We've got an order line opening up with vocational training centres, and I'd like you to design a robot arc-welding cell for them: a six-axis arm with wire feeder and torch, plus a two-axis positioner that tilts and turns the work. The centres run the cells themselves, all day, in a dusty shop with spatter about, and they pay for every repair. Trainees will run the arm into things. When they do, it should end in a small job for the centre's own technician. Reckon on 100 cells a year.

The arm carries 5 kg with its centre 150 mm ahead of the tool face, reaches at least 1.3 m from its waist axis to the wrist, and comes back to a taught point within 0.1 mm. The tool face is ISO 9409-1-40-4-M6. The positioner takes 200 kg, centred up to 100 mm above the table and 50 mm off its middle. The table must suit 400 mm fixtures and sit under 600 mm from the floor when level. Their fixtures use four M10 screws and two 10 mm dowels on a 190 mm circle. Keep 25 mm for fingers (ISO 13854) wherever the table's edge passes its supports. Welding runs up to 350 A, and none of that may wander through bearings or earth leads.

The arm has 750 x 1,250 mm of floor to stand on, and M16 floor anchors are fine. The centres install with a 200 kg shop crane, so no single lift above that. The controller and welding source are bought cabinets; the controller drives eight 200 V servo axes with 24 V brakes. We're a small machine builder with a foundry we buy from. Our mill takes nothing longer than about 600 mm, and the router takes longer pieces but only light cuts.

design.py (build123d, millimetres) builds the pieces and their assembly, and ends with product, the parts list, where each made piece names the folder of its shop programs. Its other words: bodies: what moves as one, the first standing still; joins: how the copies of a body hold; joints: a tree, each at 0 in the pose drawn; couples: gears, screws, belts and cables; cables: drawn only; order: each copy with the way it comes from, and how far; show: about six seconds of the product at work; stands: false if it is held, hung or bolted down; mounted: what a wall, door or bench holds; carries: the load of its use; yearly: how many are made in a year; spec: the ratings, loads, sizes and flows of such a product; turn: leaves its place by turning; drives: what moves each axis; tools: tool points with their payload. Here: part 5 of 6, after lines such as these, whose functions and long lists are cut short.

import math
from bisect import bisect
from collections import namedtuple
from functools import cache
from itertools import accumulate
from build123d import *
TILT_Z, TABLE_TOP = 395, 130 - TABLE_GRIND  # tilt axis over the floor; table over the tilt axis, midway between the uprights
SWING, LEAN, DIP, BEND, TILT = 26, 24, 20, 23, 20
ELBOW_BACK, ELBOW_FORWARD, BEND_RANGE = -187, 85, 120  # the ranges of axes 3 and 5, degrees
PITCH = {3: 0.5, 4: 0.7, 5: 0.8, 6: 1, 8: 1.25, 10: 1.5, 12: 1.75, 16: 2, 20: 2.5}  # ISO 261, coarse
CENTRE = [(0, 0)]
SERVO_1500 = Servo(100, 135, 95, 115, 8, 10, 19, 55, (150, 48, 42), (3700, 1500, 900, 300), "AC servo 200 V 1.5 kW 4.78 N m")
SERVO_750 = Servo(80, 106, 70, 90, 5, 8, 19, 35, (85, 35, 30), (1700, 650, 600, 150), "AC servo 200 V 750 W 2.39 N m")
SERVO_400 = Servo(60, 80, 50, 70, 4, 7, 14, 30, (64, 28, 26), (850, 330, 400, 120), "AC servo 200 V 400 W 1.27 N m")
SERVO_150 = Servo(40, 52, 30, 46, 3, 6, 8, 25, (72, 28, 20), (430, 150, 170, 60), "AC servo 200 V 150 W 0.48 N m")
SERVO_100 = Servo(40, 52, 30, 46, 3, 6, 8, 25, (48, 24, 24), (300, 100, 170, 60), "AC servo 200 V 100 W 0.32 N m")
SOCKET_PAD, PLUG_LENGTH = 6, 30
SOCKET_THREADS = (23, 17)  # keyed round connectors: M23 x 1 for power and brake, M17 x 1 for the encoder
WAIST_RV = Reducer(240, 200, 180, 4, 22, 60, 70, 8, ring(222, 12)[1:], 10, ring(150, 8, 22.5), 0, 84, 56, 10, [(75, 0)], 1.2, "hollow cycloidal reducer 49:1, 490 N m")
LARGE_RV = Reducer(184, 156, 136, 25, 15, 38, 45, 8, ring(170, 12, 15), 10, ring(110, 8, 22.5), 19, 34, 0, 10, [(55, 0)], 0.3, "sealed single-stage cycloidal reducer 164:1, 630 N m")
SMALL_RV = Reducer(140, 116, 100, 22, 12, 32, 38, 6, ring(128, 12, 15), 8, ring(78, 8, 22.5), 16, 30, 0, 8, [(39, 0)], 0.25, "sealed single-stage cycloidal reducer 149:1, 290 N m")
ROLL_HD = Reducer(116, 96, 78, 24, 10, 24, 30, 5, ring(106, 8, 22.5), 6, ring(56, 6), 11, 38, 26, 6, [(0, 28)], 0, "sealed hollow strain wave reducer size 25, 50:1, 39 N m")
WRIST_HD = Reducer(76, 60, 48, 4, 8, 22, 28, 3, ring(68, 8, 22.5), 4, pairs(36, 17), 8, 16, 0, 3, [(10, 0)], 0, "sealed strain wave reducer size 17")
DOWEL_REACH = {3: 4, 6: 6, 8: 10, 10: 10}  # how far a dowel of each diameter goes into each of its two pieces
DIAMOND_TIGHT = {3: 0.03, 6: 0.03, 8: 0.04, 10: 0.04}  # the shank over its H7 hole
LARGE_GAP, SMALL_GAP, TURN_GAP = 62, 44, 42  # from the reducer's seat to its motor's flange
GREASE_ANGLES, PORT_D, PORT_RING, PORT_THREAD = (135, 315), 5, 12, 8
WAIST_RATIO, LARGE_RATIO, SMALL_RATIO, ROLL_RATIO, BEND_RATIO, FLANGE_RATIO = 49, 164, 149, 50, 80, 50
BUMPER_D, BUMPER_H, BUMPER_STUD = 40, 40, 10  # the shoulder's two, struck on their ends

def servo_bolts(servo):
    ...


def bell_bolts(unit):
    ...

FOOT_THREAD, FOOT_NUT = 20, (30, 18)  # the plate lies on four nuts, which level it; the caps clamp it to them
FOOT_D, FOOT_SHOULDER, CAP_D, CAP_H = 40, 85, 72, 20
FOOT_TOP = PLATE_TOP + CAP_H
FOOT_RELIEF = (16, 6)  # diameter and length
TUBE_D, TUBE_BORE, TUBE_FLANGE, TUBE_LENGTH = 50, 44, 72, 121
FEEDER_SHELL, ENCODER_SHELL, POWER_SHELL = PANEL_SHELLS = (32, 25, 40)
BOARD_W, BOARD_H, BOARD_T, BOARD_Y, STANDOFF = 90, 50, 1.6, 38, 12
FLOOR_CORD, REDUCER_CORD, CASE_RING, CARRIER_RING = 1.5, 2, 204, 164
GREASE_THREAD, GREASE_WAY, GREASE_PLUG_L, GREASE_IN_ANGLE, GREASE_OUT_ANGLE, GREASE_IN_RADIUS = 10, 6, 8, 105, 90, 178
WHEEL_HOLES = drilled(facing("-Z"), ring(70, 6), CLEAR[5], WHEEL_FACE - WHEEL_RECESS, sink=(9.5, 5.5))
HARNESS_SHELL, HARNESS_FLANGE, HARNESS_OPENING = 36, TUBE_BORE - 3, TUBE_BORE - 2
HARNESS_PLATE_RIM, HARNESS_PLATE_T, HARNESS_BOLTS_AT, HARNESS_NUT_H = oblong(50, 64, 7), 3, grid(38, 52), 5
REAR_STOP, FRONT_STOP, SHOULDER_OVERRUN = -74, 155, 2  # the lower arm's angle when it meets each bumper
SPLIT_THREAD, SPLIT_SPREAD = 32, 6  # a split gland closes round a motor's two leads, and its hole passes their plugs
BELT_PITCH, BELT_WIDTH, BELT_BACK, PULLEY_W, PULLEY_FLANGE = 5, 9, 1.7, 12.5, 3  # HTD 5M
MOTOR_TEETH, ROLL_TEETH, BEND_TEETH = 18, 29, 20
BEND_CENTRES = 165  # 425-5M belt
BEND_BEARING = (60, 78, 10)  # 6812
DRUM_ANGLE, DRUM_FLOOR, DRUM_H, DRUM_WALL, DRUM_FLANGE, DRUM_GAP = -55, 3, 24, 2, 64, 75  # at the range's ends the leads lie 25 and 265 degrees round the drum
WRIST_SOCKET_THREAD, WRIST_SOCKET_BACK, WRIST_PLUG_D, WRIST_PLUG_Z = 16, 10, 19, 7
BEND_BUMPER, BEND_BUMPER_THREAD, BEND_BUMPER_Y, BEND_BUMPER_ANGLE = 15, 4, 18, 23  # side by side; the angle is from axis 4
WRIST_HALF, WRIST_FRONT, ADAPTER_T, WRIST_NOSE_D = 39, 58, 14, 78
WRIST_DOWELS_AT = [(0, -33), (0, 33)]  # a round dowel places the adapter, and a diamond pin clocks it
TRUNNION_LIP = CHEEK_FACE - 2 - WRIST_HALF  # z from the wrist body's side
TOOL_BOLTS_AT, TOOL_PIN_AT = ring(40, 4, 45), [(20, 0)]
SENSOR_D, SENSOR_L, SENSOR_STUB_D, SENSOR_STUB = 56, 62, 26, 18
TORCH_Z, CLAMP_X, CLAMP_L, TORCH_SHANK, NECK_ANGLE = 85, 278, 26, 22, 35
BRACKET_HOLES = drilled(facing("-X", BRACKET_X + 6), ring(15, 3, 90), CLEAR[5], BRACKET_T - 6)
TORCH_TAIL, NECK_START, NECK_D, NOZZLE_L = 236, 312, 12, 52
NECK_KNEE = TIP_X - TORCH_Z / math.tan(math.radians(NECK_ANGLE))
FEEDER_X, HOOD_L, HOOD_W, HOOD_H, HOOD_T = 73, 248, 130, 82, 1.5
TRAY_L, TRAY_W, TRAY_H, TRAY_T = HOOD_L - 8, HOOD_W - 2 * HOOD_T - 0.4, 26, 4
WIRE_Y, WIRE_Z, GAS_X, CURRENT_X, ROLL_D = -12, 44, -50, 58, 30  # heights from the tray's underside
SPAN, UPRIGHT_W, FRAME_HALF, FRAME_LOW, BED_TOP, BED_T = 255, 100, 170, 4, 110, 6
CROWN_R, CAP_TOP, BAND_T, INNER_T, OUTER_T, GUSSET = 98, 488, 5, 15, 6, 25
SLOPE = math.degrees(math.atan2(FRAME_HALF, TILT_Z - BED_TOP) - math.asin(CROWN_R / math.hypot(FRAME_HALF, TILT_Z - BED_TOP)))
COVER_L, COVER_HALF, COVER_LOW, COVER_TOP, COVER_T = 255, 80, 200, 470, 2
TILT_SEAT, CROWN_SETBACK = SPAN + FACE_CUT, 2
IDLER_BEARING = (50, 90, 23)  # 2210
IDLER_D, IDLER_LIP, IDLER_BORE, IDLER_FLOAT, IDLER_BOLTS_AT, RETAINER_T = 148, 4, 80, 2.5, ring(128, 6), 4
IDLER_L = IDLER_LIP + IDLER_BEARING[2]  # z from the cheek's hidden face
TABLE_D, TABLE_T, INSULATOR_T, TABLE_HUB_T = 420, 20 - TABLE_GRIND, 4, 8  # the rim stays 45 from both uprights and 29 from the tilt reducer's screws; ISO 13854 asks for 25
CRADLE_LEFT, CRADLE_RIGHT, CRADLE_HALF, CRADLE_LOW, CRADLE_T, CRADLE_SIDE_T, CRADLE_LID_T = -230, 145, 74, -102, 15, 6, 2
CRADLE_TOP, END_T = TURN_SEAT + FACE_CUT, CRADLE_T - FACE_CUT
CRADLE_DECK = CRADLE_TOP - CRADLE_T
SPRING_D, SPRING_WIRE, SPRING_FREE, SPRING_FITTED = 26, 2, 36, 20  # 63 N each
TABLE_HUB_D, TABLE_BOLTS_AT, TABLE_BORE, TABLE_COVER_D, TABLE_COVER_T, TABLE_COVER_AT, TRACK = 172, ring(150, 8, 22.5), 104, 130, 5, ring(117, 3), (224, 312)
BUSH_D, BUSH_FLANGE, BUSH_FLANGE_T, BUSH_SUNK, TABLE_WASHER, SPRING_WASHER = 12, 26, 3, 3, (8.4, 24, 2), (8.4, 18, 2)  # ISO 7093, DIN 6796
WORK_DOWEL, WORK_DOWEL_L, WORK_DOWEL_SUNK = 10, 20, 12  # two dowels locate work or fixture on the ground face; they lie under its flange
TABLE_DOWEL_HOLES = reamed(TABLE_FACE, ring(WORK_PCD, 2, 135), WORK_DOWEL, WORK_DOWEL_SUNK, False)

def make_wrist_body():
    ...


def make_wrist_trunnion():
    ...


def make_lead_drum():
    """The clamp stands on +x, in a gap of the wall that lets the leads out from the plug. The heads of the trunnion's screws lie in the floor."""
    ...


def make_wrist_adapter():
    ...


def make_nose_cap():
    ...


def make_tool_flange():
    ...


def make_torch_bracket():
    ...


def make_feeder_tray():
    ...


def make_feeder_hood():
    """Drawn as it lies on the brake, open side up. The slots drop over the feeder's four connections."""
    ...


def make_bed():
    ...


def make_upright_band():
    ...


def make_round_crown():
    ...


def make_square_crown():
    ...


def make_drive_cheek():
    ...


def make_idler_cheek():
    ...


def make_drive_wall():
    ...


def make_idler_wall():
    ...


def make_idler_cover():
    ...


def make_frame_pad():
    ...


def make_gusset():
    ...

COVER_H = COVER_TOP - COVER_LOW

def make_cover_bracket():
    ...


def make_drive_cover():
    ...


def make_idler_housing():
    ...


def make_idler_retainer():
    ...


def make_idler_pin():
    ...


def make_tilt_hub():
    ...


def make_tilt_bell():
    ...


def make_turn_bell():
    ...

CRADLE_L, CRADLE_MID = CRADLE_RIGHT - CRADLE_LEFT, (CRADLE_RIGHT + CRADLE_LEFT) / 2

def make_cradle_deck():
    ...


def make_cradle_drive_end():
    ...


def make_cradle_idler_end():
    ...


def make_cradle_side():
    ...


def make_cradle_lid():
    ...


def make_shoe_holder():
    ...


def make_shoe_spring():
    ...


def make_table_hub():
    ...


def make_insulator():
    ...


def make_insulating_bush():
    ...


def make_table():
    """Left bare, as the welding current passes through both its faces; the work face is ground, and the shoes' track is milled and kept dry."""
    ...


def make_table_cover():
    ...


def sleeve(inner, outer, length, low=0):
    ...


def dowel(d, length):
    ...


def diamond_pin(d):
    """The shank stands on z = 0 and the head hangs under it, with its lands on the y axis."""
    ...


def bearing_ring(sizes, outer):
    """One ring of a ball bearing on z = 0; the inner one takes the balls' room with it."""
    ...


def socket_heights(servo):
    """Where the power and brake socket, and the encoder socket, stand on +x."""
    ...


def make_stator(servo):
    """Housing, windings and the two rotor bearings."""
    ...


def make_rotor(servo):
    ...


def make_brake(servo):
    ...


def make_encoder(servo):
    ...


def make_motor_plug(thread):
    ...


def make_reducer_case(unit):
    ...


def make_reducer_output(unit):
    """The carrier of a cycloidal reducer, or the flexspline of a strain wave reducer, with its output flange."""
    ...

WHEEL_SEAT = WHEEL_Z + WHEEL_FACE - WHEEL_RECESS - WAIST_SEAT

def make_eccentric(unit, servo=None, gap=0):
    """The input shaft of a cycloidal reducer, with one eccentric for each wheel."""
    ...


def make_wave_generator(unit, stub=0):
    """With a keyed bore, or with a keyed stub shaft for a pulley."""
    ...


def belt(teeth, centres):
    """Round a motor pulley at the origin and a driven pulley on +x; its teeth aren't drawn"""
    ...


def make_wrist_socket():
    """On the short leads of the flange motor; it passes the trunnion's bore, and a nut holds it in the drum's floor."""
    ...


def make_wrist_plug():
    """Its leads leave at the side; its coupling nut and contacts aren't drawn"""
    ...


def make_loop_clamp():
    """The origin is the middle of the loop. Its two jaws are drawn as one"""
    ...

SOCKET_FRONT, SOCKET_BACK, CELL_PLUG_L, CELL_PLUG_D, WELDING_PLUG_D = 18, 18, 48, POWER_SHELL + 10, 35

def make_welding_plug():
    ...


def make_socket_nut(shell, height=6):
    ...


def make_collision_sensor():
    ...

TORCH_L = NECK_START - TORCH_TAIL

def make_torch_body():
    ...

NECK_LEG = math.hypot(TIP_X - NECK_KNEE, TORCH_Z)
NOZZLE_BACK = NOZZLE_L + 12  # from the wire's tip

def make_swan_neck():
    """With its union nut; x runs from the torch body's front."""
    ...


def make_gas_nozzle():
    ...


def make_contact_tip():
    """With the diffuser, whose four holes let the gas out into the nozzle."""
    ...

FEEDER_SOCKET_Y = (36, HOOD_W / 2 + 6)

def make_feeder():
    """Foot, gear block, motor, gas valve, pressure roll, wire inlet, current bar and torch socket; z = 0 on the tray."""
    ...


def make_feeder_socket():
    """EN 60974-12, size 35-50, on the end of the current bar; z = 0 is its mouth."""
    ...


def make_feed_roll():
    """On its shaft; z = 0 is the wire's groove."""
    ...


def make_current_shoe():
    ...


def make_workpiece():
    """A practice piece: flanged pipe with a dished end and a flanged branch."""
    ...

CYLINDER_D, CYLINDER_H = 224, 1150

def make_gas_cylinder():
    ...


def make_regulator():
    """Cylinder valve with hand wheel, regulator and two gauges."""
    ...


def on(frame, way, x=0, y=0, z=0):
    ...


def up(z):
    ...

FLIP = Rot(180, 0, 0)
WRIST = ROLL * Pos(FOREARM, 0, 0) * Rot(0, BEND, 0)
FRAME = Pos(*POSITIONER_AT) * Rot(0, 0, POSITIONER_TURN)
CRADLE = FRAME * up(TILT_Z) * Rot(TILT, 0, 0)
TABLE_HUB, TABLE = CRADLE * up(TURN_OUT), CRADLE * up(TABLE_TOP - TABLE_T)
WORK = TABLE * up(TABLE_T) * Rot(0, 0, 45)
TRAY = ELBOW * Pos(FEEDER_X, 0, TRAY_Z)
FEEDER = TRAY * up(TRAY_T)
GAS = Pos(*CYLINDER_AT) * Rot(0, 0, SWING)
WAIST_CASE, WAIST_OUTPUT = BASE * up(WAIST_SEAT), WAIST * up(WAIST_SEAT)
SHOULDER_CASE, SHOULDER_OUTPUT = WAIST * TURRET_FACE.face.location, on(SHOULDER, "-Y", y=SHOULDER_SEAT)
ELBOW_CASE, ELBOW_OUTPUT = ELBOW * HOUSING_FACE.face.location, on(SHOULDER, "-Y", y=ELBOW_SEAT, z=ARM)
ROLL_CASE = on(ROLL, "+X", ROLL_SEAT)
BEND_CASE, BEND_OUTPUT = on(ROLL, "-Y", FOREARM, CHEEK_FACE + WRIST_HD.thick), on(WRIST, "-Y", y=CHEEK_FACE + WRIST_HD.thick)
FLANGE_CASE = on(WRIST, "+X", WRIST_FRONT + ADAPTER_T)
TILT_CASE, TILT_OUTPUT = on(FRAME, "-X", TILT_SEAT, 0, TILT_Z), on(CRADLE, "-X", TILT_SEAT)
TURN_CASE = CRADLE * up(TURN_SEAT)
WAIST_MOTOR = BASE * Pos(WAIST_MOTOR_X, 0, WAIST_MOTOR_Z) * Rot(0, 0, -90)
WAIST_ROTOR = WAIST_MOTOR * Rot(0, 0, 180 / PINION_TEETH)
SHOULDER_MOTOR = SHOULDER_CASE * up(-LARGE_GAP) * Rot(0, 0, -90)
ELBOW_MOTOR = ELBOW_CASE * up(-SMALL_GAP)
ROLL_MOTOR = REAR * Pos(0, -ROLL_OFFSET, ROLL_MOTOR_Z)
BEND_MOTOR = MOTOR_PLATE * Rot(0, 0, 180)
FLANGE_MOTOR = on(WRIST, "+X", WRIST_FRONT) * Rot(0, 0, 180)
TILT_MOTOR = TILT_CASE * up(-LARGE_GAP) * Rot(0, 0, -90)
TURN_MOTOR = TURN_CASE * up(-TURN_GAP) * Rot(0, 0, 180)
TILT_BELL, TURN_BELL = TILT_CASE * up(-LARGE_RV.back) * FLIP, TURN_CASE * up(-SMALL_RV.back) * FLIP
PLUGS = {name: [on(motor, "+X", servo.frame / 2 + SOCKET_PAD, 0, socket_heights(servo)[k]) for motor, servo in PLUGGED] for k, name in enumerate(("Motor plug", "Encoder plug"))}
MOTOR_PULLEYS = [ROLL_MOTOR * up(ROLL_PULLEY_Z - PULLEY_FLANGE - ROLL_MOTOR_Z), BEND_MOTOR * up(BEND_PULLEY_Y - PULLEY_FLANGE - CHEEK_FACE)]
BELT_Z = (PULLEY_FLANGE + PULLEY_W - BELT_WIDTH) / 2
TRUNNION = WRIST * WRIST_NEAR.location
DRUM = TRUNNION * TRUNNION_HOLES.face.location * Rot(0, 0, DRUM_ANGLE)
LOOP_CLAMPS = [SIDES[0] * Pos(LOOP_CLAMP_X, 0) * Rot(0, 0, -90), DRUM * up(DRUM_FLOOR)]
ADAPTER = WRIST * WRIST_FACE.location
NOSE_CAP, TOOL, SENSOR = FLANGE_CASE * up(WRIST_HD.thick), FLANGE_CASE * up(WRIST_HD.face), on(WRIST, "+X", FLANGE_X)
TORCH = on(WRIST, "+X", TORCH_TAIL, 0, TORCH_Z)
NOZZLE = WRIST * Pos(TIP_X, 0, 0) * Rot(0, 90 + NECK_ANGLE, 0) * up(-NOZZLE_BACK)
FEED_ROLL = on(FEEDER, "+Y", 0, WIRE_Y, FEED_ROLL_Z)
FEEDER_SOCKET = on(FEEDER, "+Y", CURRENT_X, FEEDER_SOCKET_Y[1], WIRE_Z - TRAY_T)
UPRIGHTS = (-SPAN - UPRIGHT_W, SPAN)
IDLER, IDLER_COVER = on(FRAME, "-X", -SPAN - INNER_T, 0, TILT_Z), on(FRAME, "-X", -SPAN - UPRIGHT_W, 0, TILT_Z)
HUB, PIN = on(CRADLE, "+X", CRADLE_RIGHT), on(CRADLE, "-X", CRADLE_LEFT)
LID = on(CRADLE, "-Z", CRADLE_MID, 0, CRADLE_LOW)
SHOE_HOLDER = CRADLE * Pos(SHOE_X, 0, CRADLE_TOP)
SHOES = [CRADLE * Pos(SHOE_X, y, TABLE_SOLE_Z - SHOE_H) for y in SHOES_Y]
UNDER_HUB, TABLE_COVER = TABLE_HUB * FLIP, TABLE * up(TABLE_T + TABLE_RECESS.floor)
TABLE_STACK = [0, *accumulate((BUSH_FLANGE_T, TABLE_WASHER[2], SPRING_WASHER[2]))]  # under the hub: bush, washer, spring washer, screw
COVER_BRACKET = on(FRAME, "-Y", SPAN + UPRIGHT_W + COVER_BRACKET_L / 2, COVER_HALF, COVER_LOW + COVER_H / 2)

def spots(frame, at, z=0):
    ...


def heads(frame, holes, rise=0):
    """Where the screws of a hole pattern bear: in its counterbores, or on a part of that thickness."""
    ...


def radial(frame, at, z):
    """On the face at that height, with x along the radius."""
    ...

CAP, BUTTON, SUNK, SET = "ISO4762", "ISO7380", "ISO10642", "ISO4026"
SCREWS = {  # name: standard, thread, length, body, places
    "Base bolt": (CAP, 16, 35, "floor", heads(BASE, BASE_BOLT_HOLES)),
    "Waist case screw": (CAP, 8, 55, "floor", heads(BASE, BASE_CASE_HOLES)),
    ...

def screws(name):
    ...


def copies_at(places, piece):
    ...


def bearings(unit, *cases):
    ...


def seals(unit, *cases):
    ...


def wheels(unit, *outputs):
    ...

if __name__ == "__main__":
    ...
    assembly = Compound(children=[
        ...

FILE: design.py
        MOTOR_PULLEYS[1] * up(BELT_Z) * Rot(0, 0, 180) * belt(BEND_TEETH, BEND_CENTRES),  # Bend belt-1
        TRUNNION * up(TRUNNION_LIP - BEND_BEARING[2]) * bearing_ring(BEND_BEARING, True),  # Bend bearing outer-1
        TRUNNION * up(TRUNNION_LIP - BEND_BEARING[2]) * bearing_ring(BEND_BEARING, False),  # Bend bearing inner-1
        TRUNNION * make_wrist_trunnion(),  # Wrist trunnion-1
        DRUM * make_lead_drum(),  # Lead drum-1
        DRUM * make_wrist_socket(),  # Wrist socket-1
        DRUM * up(DRUM_FLOOR) * make_socket_nut(WRIST_SOCKET_THREAD, 3),  # Wrist socket nut-1
        DRUM * up(WRIST_PLUG_Z) * make_wrist_plug(),  # Wrist plug-1
        *copies_at(LOOP_CLAMPS, make_loop_clamp()),  # Loop clamp
        WRIST * make_wrist_body(),  # Wrist body-1
        ADAPTER * Pos(*WRIST_DOWELS_AT[0], -6) * dowel(3, 12),  # Wrist dowel-1
        radial(ADAPTER, WRIST_DOWELS_AT[1], 0) * FLIP * diamond_pin(WRIST_HD.pin),  # Adapter dowel-1
        ADAPTER * make_wrist_adapter(),  # Wrist adapter-1
        NOSE_CAP * make_nose_cap(),  # Nose cap-1
        TOOL * make_tool_flange(),  # Tool flange-1
        *copies_at(spots(SENSOR, TOOL_PIN_AT, -7), dowel(6, 12)),  # Tool pin
        SENSOR * make_collision_sensor(),  # Collision sensor-1
        WRIST * make_torch_bracket(),  # Torch bracket-1
        TORCH * make_torch_body(),  # Torch body-1
        WRIST * Pos(NECK_START, 0, TORCH_Z) * make_swan_neck(),  # Swan neck-1
        NOZZLE * make_contact_tip(),  # Contact tip-1
        NOZZLE * make_gas_nozzle(),  # Gas nozzle-1
        TRAY * make_feeder_tray(),  # Feeder tray-1
        FEEDER * make_feeder(),  # Wire feeder-1
        FEED_ROLL * make_feed_roll(),  # Feed roll-1
        FEEDER_SOCKET * make_feeder_socket(),  # Feeder socket-1
        FEEDER_SOCKET * make_welding_plug(),  # Feeder plug-1
        TRAY * up(HOOD_H) * FLIP * make_feeder_hood(),  # Feeder hood-1

        FRAME * up(BED_TOP) * FLIP * make_bed(),  # Bed-1
        *copies_at([place for x in UPRIGHTS for place in (on(FRAME, "+X", x), on(FRAME, "-X", x + UPRIGHT_W))], make_upright_band()),  # Upright band
        on(FRAME, "+X", UPRIGHTS[0], 0, TILT_Z) * Rot(0, 0, SLOPE) * make_round_crown(),  # Round crown-1
        FRAME * Pos(SPAN + (UPRIGHT_W + CROWN_SETBACK) / 2, 0, CAP_TOP) * FLIP * make_square_crown(),  # Square crown-1
        on(FRAME, "-X", SPAN + INNER_T) * make_drive_cheek(),  # Drive cheek-1
        on(FRAME, "+X", -SPAN - INNER_T) * make_idler_cheek(),  # Idler cheek-1
        on(FRAME, "+X", SPAN + UPRIGHT_W - OUTER_T) * make_drive_wall(),  # Drive wall-1
        on(FRAME, "-X", OUTER_T - SPAN - UPRIGHT_W) * make_idler_wall(),  # Idler wall-1
        *copies_at([FRAME * Pos(x + UPRIGHT_W / 2, side * FRAME_HALF) * Rot(0, 0, 90 - 90 * side) for x in UPRIGHTS for side in (1, -1)], make_frame_pad()),  # Frame pad
        *copies_at([on(FRAME * Rot(0, 0, turn), "-Y", -SPAN, 0, BED_TOP) for turn in (0, 180)], make_gusset()),  # Gusset
        COVER_BRACKET * make_cover_bracket(),  # Cover bracket-1
        on(FRAME, "+Y", SPAN + UPRIGHT_W + COVER_L / 2, -COVER_HALF, COVER_LOW + COVER_H / 2) * make_drive_cover(),  # Drive cover-1
        TILT_BELL * make_tilt_bell(),  # Tilt bell-1
        IDLER * make_idler_housing(),  # Idler housing-1
        IDLER * up(IDLER_L) * make_idler_retainer(),  # Idler retainer-1
        IDLER_COVER * make_idler_cover(),  # Idler cover-1
        IDLER * up(IDLER_LIP) * bearing_ring(IDLER_BEARING, True),  # Idler bearing outer-1
        IDLER * up(IDLER_LIP) * bearing_ring(IDLER_BEARING, False),  # Idler bearing inner-1
        PIN * make_idler_pin(),  # Idler pin-1
        HUB * make_tilt_hub(),  # Tilt hub-1
        CRADLE * up(CRADLE_DECK) * make_cradle_deck(),  # Cradle deck-1
        HUB * up(-END_T) * make_cradle_drive_end(),  # Cradle drive end-1
        PIN * up(-END_T) * make_cradle_idler_end(),  # Cradle idler end-1
        *copies_at([on(CRADLE, way, CRADLE_MID, side * (CRADLE_HALF - CRADLE_SIDE_T), (CRADLE_DECK + CRADLE_LOW) / 2) for way, side in (("-Y", -1), ("+Y", 1))], make_cradle_side()),  # Cradle side
        LID * make_cradle_lid(),  # Cradle lid-1
        TURN_BELL * make_turn_bell(),  # Turn bell-1
        SHOE_HOLDER * make_shoe_holder(),  # Shoe holder-1
        *copies_at([shoe * up(-SPRING_FITTED) for shoe in SHOES], make_shoe_spring()),  # Shoe spring
        *copies_at(SHOES, make_current_shoe()),  # Current shoe
        TABLE_HUB * make_table_hub(),  # Table hub-1
        TABLE_HUB * up(TABLE_HUB_T) * make_insulator(),  # Insulator-1
        TABLE * make_table(),  # Table-1
        TABLE_COVER * make_table_cover(),  # Table cover-1
        *copies_at(heads(TABLE, TABLE_DOWEL_HOLES, -WORK_DOWEL_SUNK), dowel(WORK_DOWEL, WORK_DOWEL_L)),  # Work dowel
        *copies_at(spots(UNDER_HUB, TABLE_BOLTS_AT), make_insulating_bush()),  # Insulating bush
        *copies_at(spots(UNDER_HUB, TABLE_BOLTS_AT, TABLE_STACK[1]), sleeve(*TABLE_WASHER)),  # Table washer
        *copies_at(spots(UNDER_HUB, TABLE_BOLTS_AT, TABLE_STACK[2]), sleeve(*SPRING_WASHER)),  # Table spring washer
        WORK * make_workpiece(),  # Workpiece-1
        GAS * make_gas_cylinder(),  # Gas cylinder-1
        GAS * up(CYLINDER_H) * make_regulator(),  # Regulator-1

        *copies_at([SHOULDER_MOTOR, TILT_MOTOR], make_stator(SERVO_1500)),  # 1500 W stator
        *copies_at([SHOULDER_MOTOR, TILT_MOTOR], make_rotor(SERVO_1500)),  # 1500 W rotor
        *copies_at([SHOULDER_MOTOR, TILT_MOTOR], make_brake(SERVO_1500)),  # 1500 W brake
        *copies_at([SHOULDER_MOTOR, TILT_MOTOR], make_encoder(SERVO_1500)),  # 1500 W encoder
        *copies_at([WAIST_MOTOR, ELBOW_MOTOR], make_stator(SERVO_750)),  # 750 W stator
        *copies_at([WAIST_ROTOR, ELBOW_MOTOR], make_rotor(SERVO_750)),  # 750 W rotor
        *copies_at([WAIST_MOTOR, ELBOW_MOTOR], make_brake(SERVO_750)),  # 750 W brake
        *copies_at([WAIST_MOTOR, ELBOW_MOTOR], make_encoder(SERVO_750)),  # 750 W encoder
        TURN_MOTOR * make_stator(SERVO_400),  # 400 W stator-1
        TURN_MOTOR * make_rotor(SERVO_400),  # 400 W rotor-1
        TURN_MOTOR * make_brake(SERVO_400),  # 400 W brake-1
        TURN_MOTOR * make_encoder(SERVO_400),  # 400 W encoder-1
        ROLL_MOTOR * make_stator(SERVO_150),  # 150 W stator-1
        ROLL_MOTOR * make_rotor(SERVO_150),  # 150 W rotor-1
        ROLL_MOTOR * make_brake(SERVO_150),  # 150 W brake-1
        ROLL_MOTOR * make_encoder(SERVO_150),  # 150 W encoder-1
        *copies_at([BEND_MOTOR, FLANGE_MOTOR], make_stator(SERVO_100)),  # 100 W stator
        *copies_at([BEND_MOTOR, FLANGE_MOTOR], make_rotor(SERVO_100)),  # 100 W rotor
        *copies_at([BEND_MOTOR, FLANGE_MOTOR], make_brake(SERVO_100)),  # 100 W brake
        *copies_at([BEND_MOTOR, FLANGE_MOTOR], make_encoder(SERVO_100)),  # 100 W encoder
        *copies_at(PLUGS["Motor plug"], make_motor_plug(SOCKET_THREADS[0])),  # Motor plug
        *copies_at(PLUGS["Encoder plug"], make_motor_plug(SOCKET_THREADS[1])),  # Encoder plug

        WAIST_CASE * make_reducer_case(WAIST_RV),  # Waist reducer case-1
        *bearings(WAIST_RV, WAIST_CASE),  # Waist main bearing
        *seals(WAIST_RV, WAIST_CASE),  # Waist reducer seal
        WAIST_OUTPUT * make_reducer_output(WAIST_RV),  # Waist carrier-1
        *wheels(WAIST_RV, WAIST_OUTPUT),  # Waist cycloid wheel
        WAIST_CASE * make_eccentric(WAIST_RV),  # Waist eccentric-1
        *copies_at([SHOULDER_CASE, TILT_CASE], make_reducer_case(LARGE_RV)),  # Large reducer case
        *bearings(LARGE_RV, SHOULDER_CASE, TILT_CASE),  # Large main bearing
        *seals(LARGE_RV, SHOULDER_CASE, TILT_CASE),  # Large reducer seal
        *copies_at([SHOULDER_OUTPUT, TILT_OUTPUT], make_reducer_output(LARGE_RV)),  # Large carrier
        *wheels(LARGE_RV, SHOULDER_OUTPUT, TILT_OUTPUT),  # Large cycloid wheel
        *copies_at([SHOULDER_MOTOR * up(LARGE_GAP), TILT_MOTOR * up(LARGE_GAP)], make_eccentric(LARGE_RV, SERVO_1500, LARGE_GAP)),  # Large eccentric
        *copies_at([ELBOW_CASE, TURN_CASE], make_reducer_case(SMALL_RV)),  # Small reducer case
        *bearings(SMALL_RV, ELBOW_CASE, TURN_CASE),  # Small main bearing
        *seals(SMALL_RV, ELBOW_CASE, TURN_CASE),  # Small reducer seal
        *copies_at([ELBOW_OUTPUT, TURN_CASE], make_reducer_output(SMALL_RV)),  # Small carrier
        *wheels(SMALL_RV, ELBOW_OUTPUT, TURN_CASE),  # Small cycloid wheel
        ELBOW_MOTOR * up(SMALL_GAP) * make_eccentric(SMALL_RV, SERVO_750, SMALL_GAP),  # Elbow eccentric-1
        TURN_MOTOR * up(TURN_GAP) * make_eccentric(SMALL_RV, SERVO_400, TURN_GAP),  # Turn eccentric-1
        ROLL_CASE * make_reducer_case(ROLL_HD),  # Roll circular spline-1
        *bearings(ROLL_HD, ROLL_CASE),  # Roll crossed roller bearing
        ROLL_CASE * make_reducer_output(ROLL_HD),  # Roll flexspline-1
        ROLL_CASE * Rot(0, 0, 180) * make_wave_generator(ROLL_HD),  # Roll wave generator-1
        BEND_CASE * make_reducer_case(WRIST_HD),  # Bend circular spline-1
        *bearings(WRIST_HD, BEND_CASE),  # Bend crossed roller bearing
        BEND_OUTPUT * make_reducer_output(WRIST_HD),  # Bend flexspline-1
        BEND_CASE * make_wave_generator(WRIST_HD, PULLEY_W + 1),  # Bend wave generator-1
        FLANGE_CASE * make_reducer_case(WRIST_HD),  # Flange circular spline-1
        *bearings(WRIST_HD, FLANGE_CASE),  # Flange crossed roller bearing
        FLANGE_CASE * make_reducer_output(WRIST_HD),  # Flange flexspline-1
        FLANGE_MOTOR * up(ADAPTER_T) * make_wave_generator(WRIST_HD),  # Flange wave generator-1

        *screws("Base bolt"),  # Base bolt
        *screws("Waist case screw"),  # Waist case screw
        *screws("Waist output screw"),  # Waist output screw
        *screws("Waist wheel screw"),  # Waist wheel screw
        *screws("Pinion set screw"),  # Pinion set screw
        *screws("Waist motor screw"),  # Waist motor screw
        *screws("Tube screw"),  # Tube screw
        *screws("Stop pin screw"),  # Stop pin screw
        *screws("Panel screw"),  # Panel screw
        *screws("Earth screw"),  # Earth screw
        *screws("Board screw"),  # Board screw
        *screws("Shoulder case screw"),  # Shoulder case screw
        *screws("Shoulder motor screw"),  # Shoulder motor screw
        *screws("Hatch screw"),  # Hatch screw
        *screws("Harness plate screw"),  # Harness plate screw
        *screws("Pin window screw"),  # Pin window screw
        *screws("Shoulder output screw"),  # Shoulder output screw
        *screws("Elbow output screw"),  # Elbow output screw
        *screws("Hub cover screw"),  # Hub cover screw
        *screws("Holder screw"),  # Holder screw
        *screws("Grease port screw"),  # Grease port screw
        *screws("Elbow case screw"),  # Elbow case screw
        *screws("Elbow motor screw"),  # Elbow motor screw
        *screws("Roll case screw"),  # Roll case screw
        *screws("Roll motor screw"),  # Roll motor screw
        *screws("Roll slide screw"),  # Roll slide screw
        *screws("Conduit elbow screw"),  # Conduit elbow screw
        *screws("Roll earth screw"),  # Roll earth screw
        *screws("Junction screw"),  # Junction screw
        *screws("Lead clamp screw"),  # Lead clamp screw
        *screws("Roll plate screw"),  # Roll plate screw
        *screws("Rear cover screw"),  # Rear cover screw
        *screws("Roll motor set screw"),  # Roll motor set screw
        *screws("Roll pulley set screw"),  # Roll pulley set screw
        *screws("Roll output screw"),  # Roll output screw
        *screws("Forearm screw"),  # Forearm screw
        *screws("Bend case screw"),  # Bend case screw
        *screws("Bend motor screw"),  # Bend motor screw
        *screws("Motor plate screw"),  # Motor plate screw
        *screws("Bend motor set screw"),  # Bend motor set screw
        *screws("Bend pulley set screw"),  # Bend pulley set screw
        *screws("Side cover screw"),  # Side cover screw
        *screws("Bend output screw"),  # Bend output screw
        *screws("Trunnion screw"),  # Trunnion screw
        *screws("Drum screw"),  # Drum screw
        *screws("Drum clamp screw"),  # Drum clamp screw
        *screws("Loop clamp screw"),  # Loop clamp screw
        *screws("Flange motor screw"),  # Flange motor screw
        *screws("Nose screw"),  # Nose screw
        *screws("Tool flange screw"),  # Tool flange screw
        *screws("Sensor screw"),  # Sensor screw
        *screws("Bracket screw"),  # Bracket screw
        *screws("Torch clamp screw"),  # Torch clamp screw
        *screws("Tray screw"),  # Tray screw
        *screws("Feeder screw"),  # Feeder screw
        *screws("Hood screw"),  # Hood screw
        *screws("Tilt case screw"),  # Tilt case screw
        *screws("Tilt bell screw"),  # Tilt bell screw
        *screws("Tilt motor screw"),  # Tilt motor screw
        *screws("Idler screw"),  # Idler screw
        *screws("Idler cover screw"),  # Idler cover screw
        *screws("Drive cover screw"),  # Drive cover screw
        *screws("Tilt output screw"),  # Tilt output screw
        *screws("Cradle screw"),  # Cradle screw
        *screws("Pin screw"),  # Pin screw
        *screws("Turn case screw"),  # Turn case screw
        *screws("Turn bell screw"),  # Turn bell screw
        *screws("Turn motor screw"),  # Turn motor screw
        *screws("Shoe holder screw"),  # Shoe holder screw
        *screws("Lid screw"),  # Lid screw
        *screws("Table screw"),  # Table screw
        *screws("Table hub screw"),  # Table hub screw
        *screws("Table cover screw"),  # Table cover screw
        *screws("Work screw"),  # Work screw
    ])


# ================================================================ the product
def point(frame, x=0, y=0, z=0):
    return [round(v, 3) for v in (frame * Pos(x, y, z)).position]


def way(frame, x=0, y=0, z=1):
    return [round(v, 6) for v in ((frame * Pos(x, y, z)).position - frame.position).normalized()]


def named(name, *numbers):
    return [f"{name}-{k}" for k in numbers]


def every(name, count):
    return named(name, *range(1, count + 1))


def one(*names):
    return [f"{name}-1" for name in names]


ORANGE, BLACK, PLATE_GREY = "#f26b1d paint", "#23282b paint", "#5f605d paint"
S235, C45, ALU, A356, SHEET, LAMINATE = "mild steel S235", "steel C45", "aluminium 6061-T6", "aluminium A356", "steel DC01", "phenolic laminate"  # the foundry delivers A356 as T6
MADE = {
    "Floor plate": (S235, PLATE_GREY), "Foot": (S235, "blackened steel"), "Foot cap": (S235, "blackened steel"), "Base": ("cast iron", BLACK),
    "Connector panel": (S235, BLACK), "Battery board": ("FR4", "green plastic"), "Cable tube": (C45, "steel"), "Waist stop pin": ("structural steel S355", "blackened steel"),
    "Waist pinion": ("case-hardening steel 16MnCr5", "steel"), "Waist wheel": ("alloy steel 42CrMo4", "steel"),
    "Turret": ("ductile iron", ORANGE), "Turret hatch": (S235, ORANGE), "Lower arm": (A356, ORANGE), "Shoulder cover": (SHEET, ORANGE), "Elbow cover": (SHEET, ORANGE),
    "Elbow housing": (A356, ORANGE), "Roll plate": (ALU, ORANGE), "Rear cover": (A356, ORANGE), "Roll shaft": (C45, "steel"), "Guard tube": ("stainless steel 304", "steel"),
    "Motor pulley": (ALU, "aluminium"), "Roll pulley": (ALU, "aluminium"), "Bend pulley": (ALU, "aluminium"), "Roll flange": (C45, "blackened steel"),
    "Forearm": (A356, ORANGE), "Side cover": (A356, ORANGE), "Motor plate": (S235, "zinc steel"), "Wrist trunnion": (C45, "steel"), "Wrist body": (ALU, ORANGE),
    "Wrist adapter": (ALU, BLACK), "Nose cap": (ALU, BLACK), "Tool flange": (C45, "blackened steel"), "Torch bracket": (ALU, "aluminium"),
    "Feeder tray": (S235, ORANGE), "Feeder hood": (SHEET, ORANGE),
    "Bed": (S235, ORANGE), "Upright band": (S235, ORANGE), "Round crown": (S235, ORANGE), "Square crown": (S235, ORANGE), "Drive cheek": (S235, ORANGE), "Idler cheek": (S235, ORANGE),
    "Drive wall": (S235, ORANGE), "Idler wall": (S235, ORANGE), "Frame pad": (S235, ORANGE), "Gusset": (S235, ORANGE), "Cover bracket": (S235, ORANGE), "Drive cover": (SHEET, ORANGE),
    "Tilt bell": (ALU, "aluminium"), "Turn bell": (ALU, "aluminium"), "Idler housing": (S235, "blackened steel"), "Idler retainer": (S235, "zinc steel"), "Idler cover": (SHEET, ORANGE),
    "Idler pin": (C45, "blackened steel"), "Tilt hub": (ALU, ORANGE),
    "Cradle deck": (S235, ORANGE), "Cradle drive end": (S235, ORANGE), "Cradle idler end": (S235, ORANGE), "Cradle side": (S235, ORANGE), "Cradle lid": (SHEET, ORANGE),
    "Shoe holder": (LAMINATE, "brown plastic"), "Shoe spring": ("spring steel", "steel"), "Table hub": (C45, "blackened steel"),
    "Insulator": (LAMINATE, "brown plastic"), "Insulating bush": (LAMINATE, "brown plastic"), "Table": (S235, "steel"), "Table cover": (S235, "steel"),
    "Harness plate": (S235, BLACK), "Pin window": ("PC", "clear"), "Roll slide": (S235, "zinc steel"), "Shaft sleeve": (ALU, "aluminium"), "Lead drum": ("PA12", "black plastic"),
}
pieces = {name: {"folder": name.lower().replace(" ", "_"), "material": material, "finish": finish} for name, (material, finish) in MADE.items()}


def thread(d, start, end, male=False, pitch=None):
    return {"male": male, "d": d, "pitch": pitch or PITCH[d], "from": list(start), "to": list(end)}


def taps(d, at, start, end):
    return [thread(d, (x, y, start), (x, y, end)) for x, y in at]


def buy(name, what, finish, grams, material="steel", threads=(), **more):
    pieces[name] = {"bought": what, "finish": finish, "material": material, "grams": grams, **({"threads": list(threads)} if threads else {}), **more}


pieces["Foot"]["threads"] = [thread(FOOT_THREAD, (0, 0, FOOT_SHOULDER + FOOT_RELIEF[1]), (0, 0, FOOT_TOP), True)]
pieces["Foot cap"]["threads"] = taps(FOOT_THREAD, CENTRE, CAP_H, 0)
for name, (standard, d, length, _, _) in SCREWS.items():
    pieces[name] = {"bought": f"{standard} M{d}x{length}", "finish": "blackened steel" if standard != BUTTON or d == 10 else "zinc steel"}
pieces.update({"Base dowel": {"bought": "ISO2338 12x30"}, "Wrist dowel": {"bought": "ISO2338 3x12"}, "Tool pin": {"bought": "ISO2338 6x12"}, "Standoff": {"bought": f"STANDOFF M3x{STANDOFF}"},
               "Work dowel": {"bought": f"ISO2338 {WORK_DOWEL}x{WORK_DOWEL_L}"},
               "Large washer": {"bought": "ISO7089 M10"}, "Small washer": {"bought": "ISO7089 M8"}, "Levelling nut": {"bought": f"ISO4032 M{FOOT_THREAD}", "finish": "blackened steel"}})
for place, unit in (("Waist", WAIST_RV), ("Large", LARGE_RV), ("Small", SMALL_RV), ("Roll", ROLL_HD), ("Forearm", ROLL_HD), ("Flexspline", WRIST_HD), ("Adapter", WRIST_HD)):
    pieces[f"{place} dowel"] = {"bought": f"diamond locating pin {unit.pin} x {2 * DOWEL_REACH[unit.pin]}, hardened and ground, shank {unit.pin + DIAMOND_TIGHT[unit.pin]:g}",
                                "finish": "steel", "material": "steel"}
buy("Table washer", "large washer ISO 7093 8.4 x 24 x 2", "zinc steel", 6)
buy("Table spring washer", "conical spring washer DIN 6796 M8", "blackened steel", 3)  # drawn pressed flat
for place, inner, cord in (("Motor", SERVO_750.pilot, FLOOR_CORD), ("Tube", TUBE_D, FLOOR_CORD), ("Case", CASE_RING, REDUCER_CORD), ("Carrier", CARRIER_RING, REDUCER_CORD),
                           ("Port", PORT_RING, FLOOR_CORD)):
    pieces[f"{place} O-ring"] = {"bought": f"ORING {inner}x{cord}", "material": "rubber NBR"}

SERVOS = {"1500 W": SERVO_1500, "750 W": SERVO_750, "400 W": SERVO_400, "150 W": SERVO_150, "100 W": SERVO_100}
for size, servo in SERVOS.items():
    what, side = f"{servo.name} with shaft seal, thermal protector, 24 V brake and 17-bit absolute encoder", servo.frame / 2 + SOCKET_PAD
    power, signal = ([thread(d, (side, 0, z), (side + 10, 0, z), True, 1)] if servo.frame > 40 else [] for d, z in zip(SOCKET_THREADS, socket_heights(servo)))
    buy(f"{size} stator", what, "black paint", servo.grams[0], threads=power or taps(servo.bolt, servo_bolts(servo), 0, -8))
    buy(f"{size} rotor", what, "steel", servo.grams[1])
    buy(f"{size} brake", what, "black paint", servo.grams[2])
    buy(f"{size} encoder", what, "black plastic", servo.grams[3], "plastic", signal)
for name, d, poles, finish, grams in (("Motor plug", SOCKET_THREADS[0], "6 poles, 630 V 28 A", "dark grey plastic", 60), ("Encoder plug", SOCKET_THREADS[1], "12 poles, 60 V", "black plastic", 35)):
    buy(name, f"M{d} keyed round plug, {poles}", finish, grams, "plastic", [thread(d, (0, 0, 0), (0, 0, 10), pitch=1)])


def out_threads(unit):
    return taps(unit.out_bolt, unit.out_at, unit.face, unit.face - unit.thread) if unit.thread else []


for size, unit, grams in (("Waist", WAIST_RV, (4500, 150, 40, 4600, 1700)), ("Large", LARGE_RV, (2850, 110, 25, 2900, 850)), ("Small", SMALL_RV, (1400, 80, 15, 1300, 400))):
    case_threads = taps(8, unit.case_at, 0, unit.thick) if unit is WAIST_RV else taps(4, bell_bolts(unit), -unit.back, 13 - unit.back)
    buy(f"{size} reducer case", unit.name, ORANGE if unit is LARGE_RV else "blackened steel", grams[0], threads=case_threads)
    buy(f"{size} main bearing", unit.name, "steel", grams[1])
    buy(f"{size} reducer seal", unit.name, "black rubber", grams[2], "rubber NBR")
    buy(f"{size} carrier", unit.name, "steel", grams[3], threads=out_threads(unit))
    buy(f"{size} cycloid wheel", unit.name, "steel", grams[4])
buy("Waist eccentric", WAIST_RV.name, "steel", 1700, threads=taps(5, WHEEL_HOLES.at, WHEEL_SEAT, WHEEL_SEAT + 12))
buy("Large eccentric", LARGE_RV.name, "steel", 550)

buy("Elbow eccentric", SMALL_RV.name, "steel", 300)
buy("Turn eccentric", SMALL_RV.name, "steel", 330)
for axis, unit, what, grams in (("Roll", ROLL_HD, ROLL_HD.name, (1100, 33, 660, 300)), ("Bend", WRIST_HD, f"{WRIST_HD.name}, {BEND_RATIO}:1, 22 N m", (340, 20, 200, 110)),
                                ("Flange", WRIST_HD, f"{WRIST_HD.name}, {FLANGE_RATIO}:1, 16 N m", (340, 20, 200, 100))):
    buy(f"{axis} circular spline", what, "steel", grams[0])
    buy(f"{axis} crossed roller bearing", what, "steel", grams[1])
    buy(f"{axis} flexspline", what, "steel", grams[2], threads=out_threads(unit))
    buy(f"{axis} wave generator", what, "steel", grams[3])
for place, what, grams in (("Roll", "ball bearing 6806-2RS", 26), ("Guard", "ball bearing 6704-2Z", 6), ("Bend", "ball bearing 6812-2RS", 106), ("Idler", "self-aligning ball bearing 2210-2RS", 570)):
    buy(f"{place} bearing outer", what, "steel", grams * 0.55)
    buy(f"{place} bearing inner", what, "steel", grams * 0.45)
buy("Roll belt", "toothed belt HTD 205-5M-9", "black rubber", 8, "rubber")
buy("Bend belt", "toothed belt HTD 425-5M-9", "black rubber", 16, "rubber")
buy("Shaft key", "parallel key DIN 6885 4 x 3 x 20", "steel", 2)
buy("Waist seal", "shaft seal DIN 3760 50 x 65 x 8", "black rubber", 15, "rubber NBR")
buy("Bumper", "polyurethane buffer 40 x 40, 95 Shore A, with M8 stud", "#8f2a20 rubber", 82, "TPU", [thread(8, (0, 0, 0), (0, 0, -BUMPER_STUD), True)])
buy("Elbow bumper", "polyurethane buffer 25 x 25, 95 Shore A, with M8 stud", "#8f2a20 rubber", 26, "TPU", [thread(8, (0, 0, 0), (0, 0, -BUMPER_STUD), True)])
buy("Bend bumper", "polyurethane buffer 15 x 15, 95 Shore A, with M4 stud", "#8f2a20 rubber", 6, "TPU", [thread(BEND_BUMPER_THREAD, (0, 0, 0), (0, 0, -BUMPER_STUD), True)])
for name, d, grams in (("Grease plug", GREASE_THREAD, 4), ("Port plug", PORT_THREAD, 2.5)):
    buy(name, f"taper screw plug DIN 906 M{d} x 1", "zinc steel", grams, threads=[thread(d, (0, 0, 0), (0, 0, -GREASE_PLUG_L), True, 1)])
pieces["Gland"] = {"bought": "GLAND M16", "finish": "grey plastic"}
buy("Split gland", "split cable gland M32 for two leads of 8 and 6 mm", "grey plastic", 25, "PA6", [thread(SPLIT_THREAD, (0, 0, 0), (0, 0, -10), True, 1.5)])
buy("Conduit holder", "snap-in conduit holder NW26, angled", "black plastic", 25, "PA6")
buy("Lead clamp", "twin hose clamp DIN 3015-3 for 12 and 13 mm, with cover plate", "black plastic", 45, "PA6")
JUNCTION_PLUGS = ("Junction plug", "Flange junction plug", "Bend junction plug")
for name, grams in (("Junction socket", 18), *[(plug, 4) for plug in JUNCTION_PLUGS]):
    buy(name, "panel socket with three latching plugs, coded A, B and C, 12 poles each, 250 V 5 A", "black plastic", grams, "PA6")
WRIST_CONNECTOR = "screened, keyed round connector M16, rear-mount socket and angled plug, 12 poles with earth, 250 V 5 A"
buy("Wrist socket", WRIST_CONNECTOR, "zinc steel", 18, "zinc", [thread(WRIST_SOCKET_THREAD, (0, 0, 0), (0, 0, WRIST_PLUG_Z + 8), True, 0.75)])
buy("Wrist plug", WRIST_CONNECTOR, "zinc steel", 16, "zinc", [thread(WRIST_SOCKET_THREAD, (0, 0, 0), (0, 0, 8), pitch=0.75)])
buy("Wrist socket nut", "lock nut M16 x 0.75", "zinc steel", 4, "brass", [thread(WRIST_SOCKET_THREAD, (0, 0, 0), (0, 0, 3), pitch=0.75)])
buy("Loop clamp", "twin cable clamp for two leads of 4 mm", "black plastic", 2, "PA6")
buy("Conduit fitting", "conduit fitting NW26, straight, M32", "black plastic", 30, "PA6", [thread(32, (0, 0, 0), (0, 0, -11), True, 1.5)])
buy("Conduit elbow", "split conduit fitting NW26, angled, with square flange", "black plastic", 60, "PA6")
for name, shell, end, what, grams in (("Feeder lead socket", FEEDER_SHELL, -SOCKET_BACK, "10 poles, 60 V 10 A", 90), ("Encoder socket", ENCODER_SHELL, -SOCKET_BACK, "37 poles, 60 V", 55),
                                      ("Power socket", POWER_SHELL, -SOCKET_BACK, "32 poles, 600 V 20 A", 140), ("Harness socket", HARNESS_SHELL, SOCKET_FRONT, "rear-mount, 61 poles, 600 V 13 A", 110)):
    buy(name, f"keyed round panel socket M{shell}, shell {shell}, {what}", "zinc steel", grams, "zinc",
        [thread(shell, (0, 0, 0), (0, 0, end), True, 1.5), thread(shell - 4, (0, 0, SOCKET_FRONT), (0, 0, 6), pitch=1.5)])
buy("Welding socket", "insulated welding panel socket 35-50, 400 A", "black plastic", 120, "brass", [thread(32, (0, 0, 0), (0, 0, -SOCKET_BACK), True, 1.5)])
buy("Welding plug", "insulated welding plug 35-50, 400 A", "black rubber", 130, "brass")
for name, shell, height in zip(("Socket nut", "Encoder socket nut", "Power socket nut", "Harness socket nut"), (*PANEL_SHELLS, HARNESS_SHELL), (6, 6, 6, HARNESS_NUT_H)):
    buy(name, f"lock nut M{shell} x 1.5", "zinc steel", 15, "brass", [thread(shell, (0, 0, 0), (0, 0, height), pitch=1.5)])
for name, shell, what in (("Supply plug", POWER_SHELL, "32 poles, 600 V 20 A"), ("Harness plug", HARNESS_SHELL, "61 poles, 600 V 13 A, with conduit end NW26")):
    buy(name, f"keyed round plug, shell {shell}, {what}", "black plastic", 120, "plastic", [thread(shell - 4, (0, 0, 0), (0, 0, -10), True, 1.5)])
buy("Cabinet plug", "keyed round bayonet plug, 32 poles, 600 V 20 A", "black plastic", 120, "plastic")
buy("Collision sensor", "torch collision sensor 24 V with insulating adapter, ISO 9409-1-40-4-M6", "aluminium", 600, "aluminium",
    taps(5, BRACKET_HOLES.at, SENSOR_L + SENSOR_STUB, SENSOR_L + 4))
buy("Torch body", "air-cooled MIG robot torch body 350 A", "black plastic", 300, "brass", [thread(20, (0, 0, TORCH_L - 7), (0, 0, TORCH_L), True, 1)])
NECK_END = [Vector(NECK_KNEE - NECK_START, 0, 0) + Vector(math.cos(math.radians(NECK_ANGLE)), 0, -math.sin(math.radians(NECK_ANGLE))) * (NECK_LEG - NOZZLE_BACK + z) for z in (0, 8, 14)]
buy("Swan neck", "MIG swan neck 35 degrees 350 A", "chrome", 220, "copper",
    [thread(20, (-7, 0, 0), (0, 0, 0), pitch=1), thread(NECK_D, NECK_END[0], NECK_END[2], True, 1), thread(5, NECK_END[2], NECK_END[1])])
buy("Contact tip", "contact tip M5 with gas diffuser, for 1.0 mm wire", "copper", 15, "copper", [thread(5, (0, 0, 8), (0, 0, 14), True)])
buy("Gas nozzle", "insulated gas nozzle 18 x 52", "chrome", 40, "copper", [thread(NECK_D, (0, 0, 0), (0, 0, 14), pitch=1)])
FEED_UNIT = "wire feed unit on an insulating foot, with 24 V 60 W gear motor, sprung pressure roll and gas valve"
CURRENT_STUD = [(CURRENT_X, y, WIRE_Z - TRAY_T) for y in (FEEDER_SOCKET_Y[0], FEEDER_SOCKET_Y[1] - 22)]
buy("Wire feeder", FEED_UNIT, "dark grey paint", 2600, "aluminium", [thread(12, *CURRENT_STUD, True)])
buy("Feed roll", FEED_UNIT, "steel", 90)
CONNECTOR = "insulated twist-lock welding connector 35-50, 400 A, socket and plug"
buy("Feeder socket", CONNECTOR, "black plastic", 70, "brass", taps(12, CENTRE, FEEDER_SOCKET_Y[0] - FEEDER_SOCKET_Y[1], -22))
buy("Feeder plug", CONNECTOR, "black rubber", 130, "brass")
buy("Current shoe", "copper-graphite earthing brush 32 x 32 x 25, 200 A, with 25 mm2 lead", "copper", 130, "copper")
buy("Earth lug", "ring terminal 4 mm2 M5", "copper", 2, "copper")
buy("Workpiece", "flanged pipe fitting DN100", "#9aa5a6 paint", 7000, prop=True)
buy("Gas cylinder", "shielding gas cylinder 40 l", "#a8232b paint", 48000, threads=[thread(28, (0, 0, CYLINDER_H), (0, 0, CYLINDER_H - 24), pitch=1.814)])
buy("Regulator", "cylinder valve with regulator and gauges", "chrome", 1800, "brass", [thread(28, (0, 0, 0), (0, 0, -20), True, 1.814)])


def servo_case(size, k):
    return [f"{size} {part}-{k}" for part in ("stator", "brake", "encoder")]


def servo_unit(size, k):
    return [*servo_case(size, k), f"{size} rotor-{k}"]


def cycloid_case(size, k):
    return [f"{size} reducer case-{k}", f"{size} reducer seal-{k}", *named(f"{size} main bearing", 2 * k - 1, 2 * k)]


def cycloid_output(size, k):
    return [f"{size} carrier-{k}", *named(f"{size} cycloid wheel", 2 * k - 1, 2 * k)]


def wave_case(axis):
    return one(f"{axis} circular spline", f"{axis} crossed roller bearing")


def wave_unit(axis):
    return wave_case(axis) + one(f"{axis} flexspline", f"{axis} wave generator")


CRADLE_WELDMENT = one("Cradle deck", "Cradle drive end", "Cradle idler end") + every("Cradle side", 2)
TILT_WASHERS = named("Large washer", *range(9, 17))
bodies = {
    "floor": one("Floor plate", "Base"),
    "waist rotor": ["750 W rotor-1", "Waist pinion-1"],
    "waist input": one("Waist eccentric", "Waist wheel"),
    "turret": one("Turret", "Turret hatch", "Waist seal", "Carrier O-ring", "Harness socket", "Harness plug", "Split gland", "Waist dowel") + every("Bumper", 2)
    + one("Harness plate", "Harness socket nut", "Pin window") + ["Grease plug-2", "Motor plug-2", "Encoder plug-2"] + cycloid_output("Waist", 1) + cycloid_case("Large", 1) + servo_case("1500 W", 1),
    "shoulder rotor": ["1500 W rotor-1", "Large eccentric-1"],
    "lower arm": one("Lower arm", "Shoulder cover", "Elbow cover", "Large dowel", "Small dowel") + every("Conduit holder", 2) + every("Large washer", 8) + every("Small washer", 8)
    + every("Elbow bumper", 2) + every("Port plug", 2) + every("Port O-ring", 4) + cycloid_output("Large", 1) + cycloid_output("Small", 1),
    "elbow rotor": ["750 W rotor-2", "Elbow eccentric-1"],
    "elbow housing": one("Elbow housing", "Conduit elbow", "Roll plate", "Rear cover", "Roll bearing outer", "Roll belt", "Roll slide", "Shaft sleeve", "Lead clamp", "Junction socket")
    + one("Feeder tray", "Wire feeder", "Feeder socket", "Feeder plug", "Feeder hood") + ["Earth lug-3", "Split gland-2", "Motor plug-3", "Encoder plug-3"] + every("Gland", 2)
    + one(*JUNCTION_PLUGS) + ["Port plug-7"] + cycloid_case("Small", 1) + servo_case("750 W", 2) + servo_case("150 W", 1) + wave_case("Roll"),
    "feed roll": one("Feed roll"),
    "roll rotor": one("150 W rotor", "Motor pulley"),
    "roll input": one("Roll wave generator", "Roll shaft", "Shaft key", "Guard bearing outer", "Roll pulley", "Roll bearing inner"),
    "forearm": one("Forearm", "Roll flange", "Guard tube", "Roll flexspline", "Motor plate", "Bend belt", "Bend bearing outer", "Roll dowel", "Forearm dowel") + every("Side cover", 2)
    + one("Guard bearing inner", "Loop clamp") + every("Bend bumper", 2) + servo_case("100 W", 1) + wave_case("Bend"),
    "bend rotor": ["100 W rotor-1", "Motor pulley-2"],
    "bend input": one("Bend wave generator", "Bend pulley"),
    "wrist": one("Wrist body", "Wrist trunnion", "Bend bearing inner", "Bend flexspline", "Wrist adapter", "Nose cap", "Flexspline dowel", "Wrist dowel", "Adapter dowel")
    + one("Lead drum", "Wrist socket", "Wrist socket nut", "Wrist plug") + ["Loop clamp-2"] + servo_case("100 W", 2) + wave_case("Flange"),
    "flange rotor": ["100 W rotor-2", "Flange wave generator-1"],
    "tool": one("Tool flange", "Flange flexspline", "Tool pin", "Collision sensor", "Torch bracket", "Torch body", "Swan neck", "Contact tip", "Gas nozzle") + ["Flexspline dowel-2"],
    "tilt rotor": ["1500 W rotor-2", "Large eccentric-2"],
    "cradle": CRADLE_WELDMENT + one("Cradle lid", "Tilt hub", "Idler pin", "Idler bearing inner", "Turn bell", "Shoe holder") + every("Shoe spring", 2) + every("Current shoe", 2)
    + named("Large dowel", 2, 3) + TILT_WASHERS + named("Port plug", 3, 4) + named("Port O-ring", 5, 6) + ["Motor plug-5", "Encoder plug-5"]
    + cycloid_output("Large", 2) + cycloid_case("Small", 2) + servo_case("400 W", 1),
    "turn rotor": one("400 W rotor", "Turn eccentric"),
    "table": one("Table", "Table hub", "Table cover", "Insulator", "Workpiece") + every("Insulating bush", 8) + every("Table washer", 8) + every("Table spring washer", 8)
    + ["Small dowel-2"] + every("Work dowel", 2) + named("Port plug", 5, 6) + named("Port O-ring", 7, 8) + cycloid_output("Small", 2),
}
for name, (_, _, _, body, places) in SCREWS.items():
    bodies[body] += every(name, len(places))

FRAME_WELDS = [("Bed-1", "Drive cheek-1"), ("Bed-1", "Idler cheek-1"), ("Bed-1", "Gusset-1"), ("Bed-1", "Gusset-2"), ("Gusset-1", "Idler cheek-1"), ("Gusset-2", "Drive cheek-1"),
               *[(band, plate_) for band in (*named("Upright band", 1, 2), "Round crown-1") for plate_ in one("Idler cheek", "Idler wall")],
               *[(band, plate_) for band in (*named("Upright band", 3, 4), "Square crown-1") for plate_ in one("Drive cheek", "Drive wall")],
               *[(f"Upright band-{k}", f"Frame pad-{k}") for k in (1, 2, 3, 4)], ("Cover bracket-1", "Drive wall-1")]
CRADLE_WELDS = [*[("Cradle deck-1", other) for other in CRADLE_WELDMENT[1:]], *[(side, end) for side in CRADLE_WELDMENT[3:] for end in CRADLE_WELDMENT[1:3]]]
PRESSED = [*[(pin, "Floor plate-1") for pin in every("Base dowel", 2)], *[(pin, "Wrist body-1") for pin in one("Wrist dowel", "Adapter dowel")], ("Tool pin-1", "Tool flange-1"),
           *[(f"Standoff-{k + 1}", f"Connector panel-{k // 4 + 1}") for k in range(8)], ("Waist seal-1", "Turret-1"), *[(pin, "Table-1") for pin in every("Work dowel", 2)],
           ("Waist dowel-1", "Turret-1"), ("Large dowel-1", "Lower arm-1"), ("Small dowel-1", "Lower arm-1"), ("Roll dowel-1", "Roll flange-1"), ("Forearm dowel-1", "Roll flange-1"),
           ("Flexspline dowel-1", "Wrist body-1"), ("Flexspline dowel-2", "Tool flange-1"), ("Large dowel-2", "Tilt hub-1"), ("Large dowel-3", "Tilt hub-1"), ("Small dowel-2", "Table hub-1"),
           ("Roll bearing outer-1", "Roll plate-1"), ("Roll bearing inner-1", "Roll shaft-1"), ("Bend bearing outer-1", "Forearm-1"), ("Bend bearing inner-1", "Wrist trunnion-1"),
           ("Idler bearing outer-1", "Idler housing-1"), ("Shaft key-1", "Roll shaft-1"), ("Guard bearing outer-1", "Roll shaft-1"), ("Guard tube-1", "Roll flange-1")]
# The idler's outer ring is shut in between the housing's lip and the retainer. The pin slides in the inner ring, and so takes up the length of the welded frame.
joins = [*[[a, b, "weld"] for a, b in FRAME_WELDS + CRADLE_WELDS],  # MAG fillet and corner welds
         *[[a, b, "press"] for a, b in PRESSED], ["Shaft sleeve-1", "Roll plate-1", "glue"], ["Torch body-1", "Torch bracket-1", "clamp"],
         *[[f"Current shoe-{k}", f"Shoe spring-{k}", "rests"] for k in (1, 2)]]  # each slides in the holder, and its spring presses it up against the table


def hinge(name, parent, child, frame, axis=(0, 0, 1), span=None):
    return {"name": name, "type": "hinge", "on": parent, "moves": child, "at": point(frame), "axis": way(frame, *axis), **({"range": list(span)} if span else {})}


X, Y = (1, 0, 0), (0, 1, 0)
# The ranges are each axis's own; where two axes together would bring links or work together, the controller keeps out.
joints = [
    hinge("waist", "floor", "turret", WAIST_CASE, span=(-170 - SWING, 170 - SWING)),
    hinge("shoulder", "turret", "lower arm", SHOULDER_CASE, (0, 0, -1), (LEAN + REAR_STOP + SHOULDER_OVERRUN, LEAN + FRONT_STOP - SHOULDER_OVERRUN)),
    hinge("elbow", "lower arm", "elbow housing", ELBOW_CASE, (0, 0, -1), (ELBOW_BACK - LEAN - DIP, ELBOW_FORWARD - LEAN - DIP)),
    hinge("roll", "elbow housing", "forearm", ROLL_CASE, span=(-180, 180)),
    hinge("bend", "forearm", "wrist", WRIST, Y, (-BEND_RANGE - BEND, BEND_RANGE - BEND)),
    hinge("flange", "wrist", "tool", FLANGE_CASE, span=(-300, 300)),
    hinge("tilt", "floor", "cradle", TILT_CASE, (0, 0, -1), (-90 - TILT, 90 - TILT)),
    hinge("turn", "cradle", "table", TURN_CASE, span=(-360, 360)),
    hinge("wire feed", "elbow housing", "feed roll", FEED_ROLL),
    hinge("waist input", "floor", "waist input", WAIST_CASE),
    hinge("waist rotor", "floor", "waist rotor", WAIST_MOTOR),
    hinge("shoulder rotor", "turret", "shoulder rotor", SHOULDER_MOTOR, (0, 0, -1)),
    hinge("elbow rotor", "elbow housing", "elbow rotor", ELBOW_MOTOR),
    hinge("roll input", "elbow housing", "roll input", ROLL_CASE),
    hinge("roll rotor", "elbow housing", "roll rotor", ROLL_MOTOR, (0, 0, -1)),
    hinge("bend input", "forearm", "bend input", BEND_CASE, (0, 0, -1)),
    hinge("bend rotor", "forearm", "bend rotor", BEND_MOTOR),
    hinge("flange rotor", "wrist", "flange rotor", FLANGE_MOTOR),
    hinge("tilt rotor", "floor", "tilt rotor", TILT_MOTOR, (0, 0, -1)),
    hinge("turn rotor", "cradle", "turn rotor", TURN_MOTOR),
]
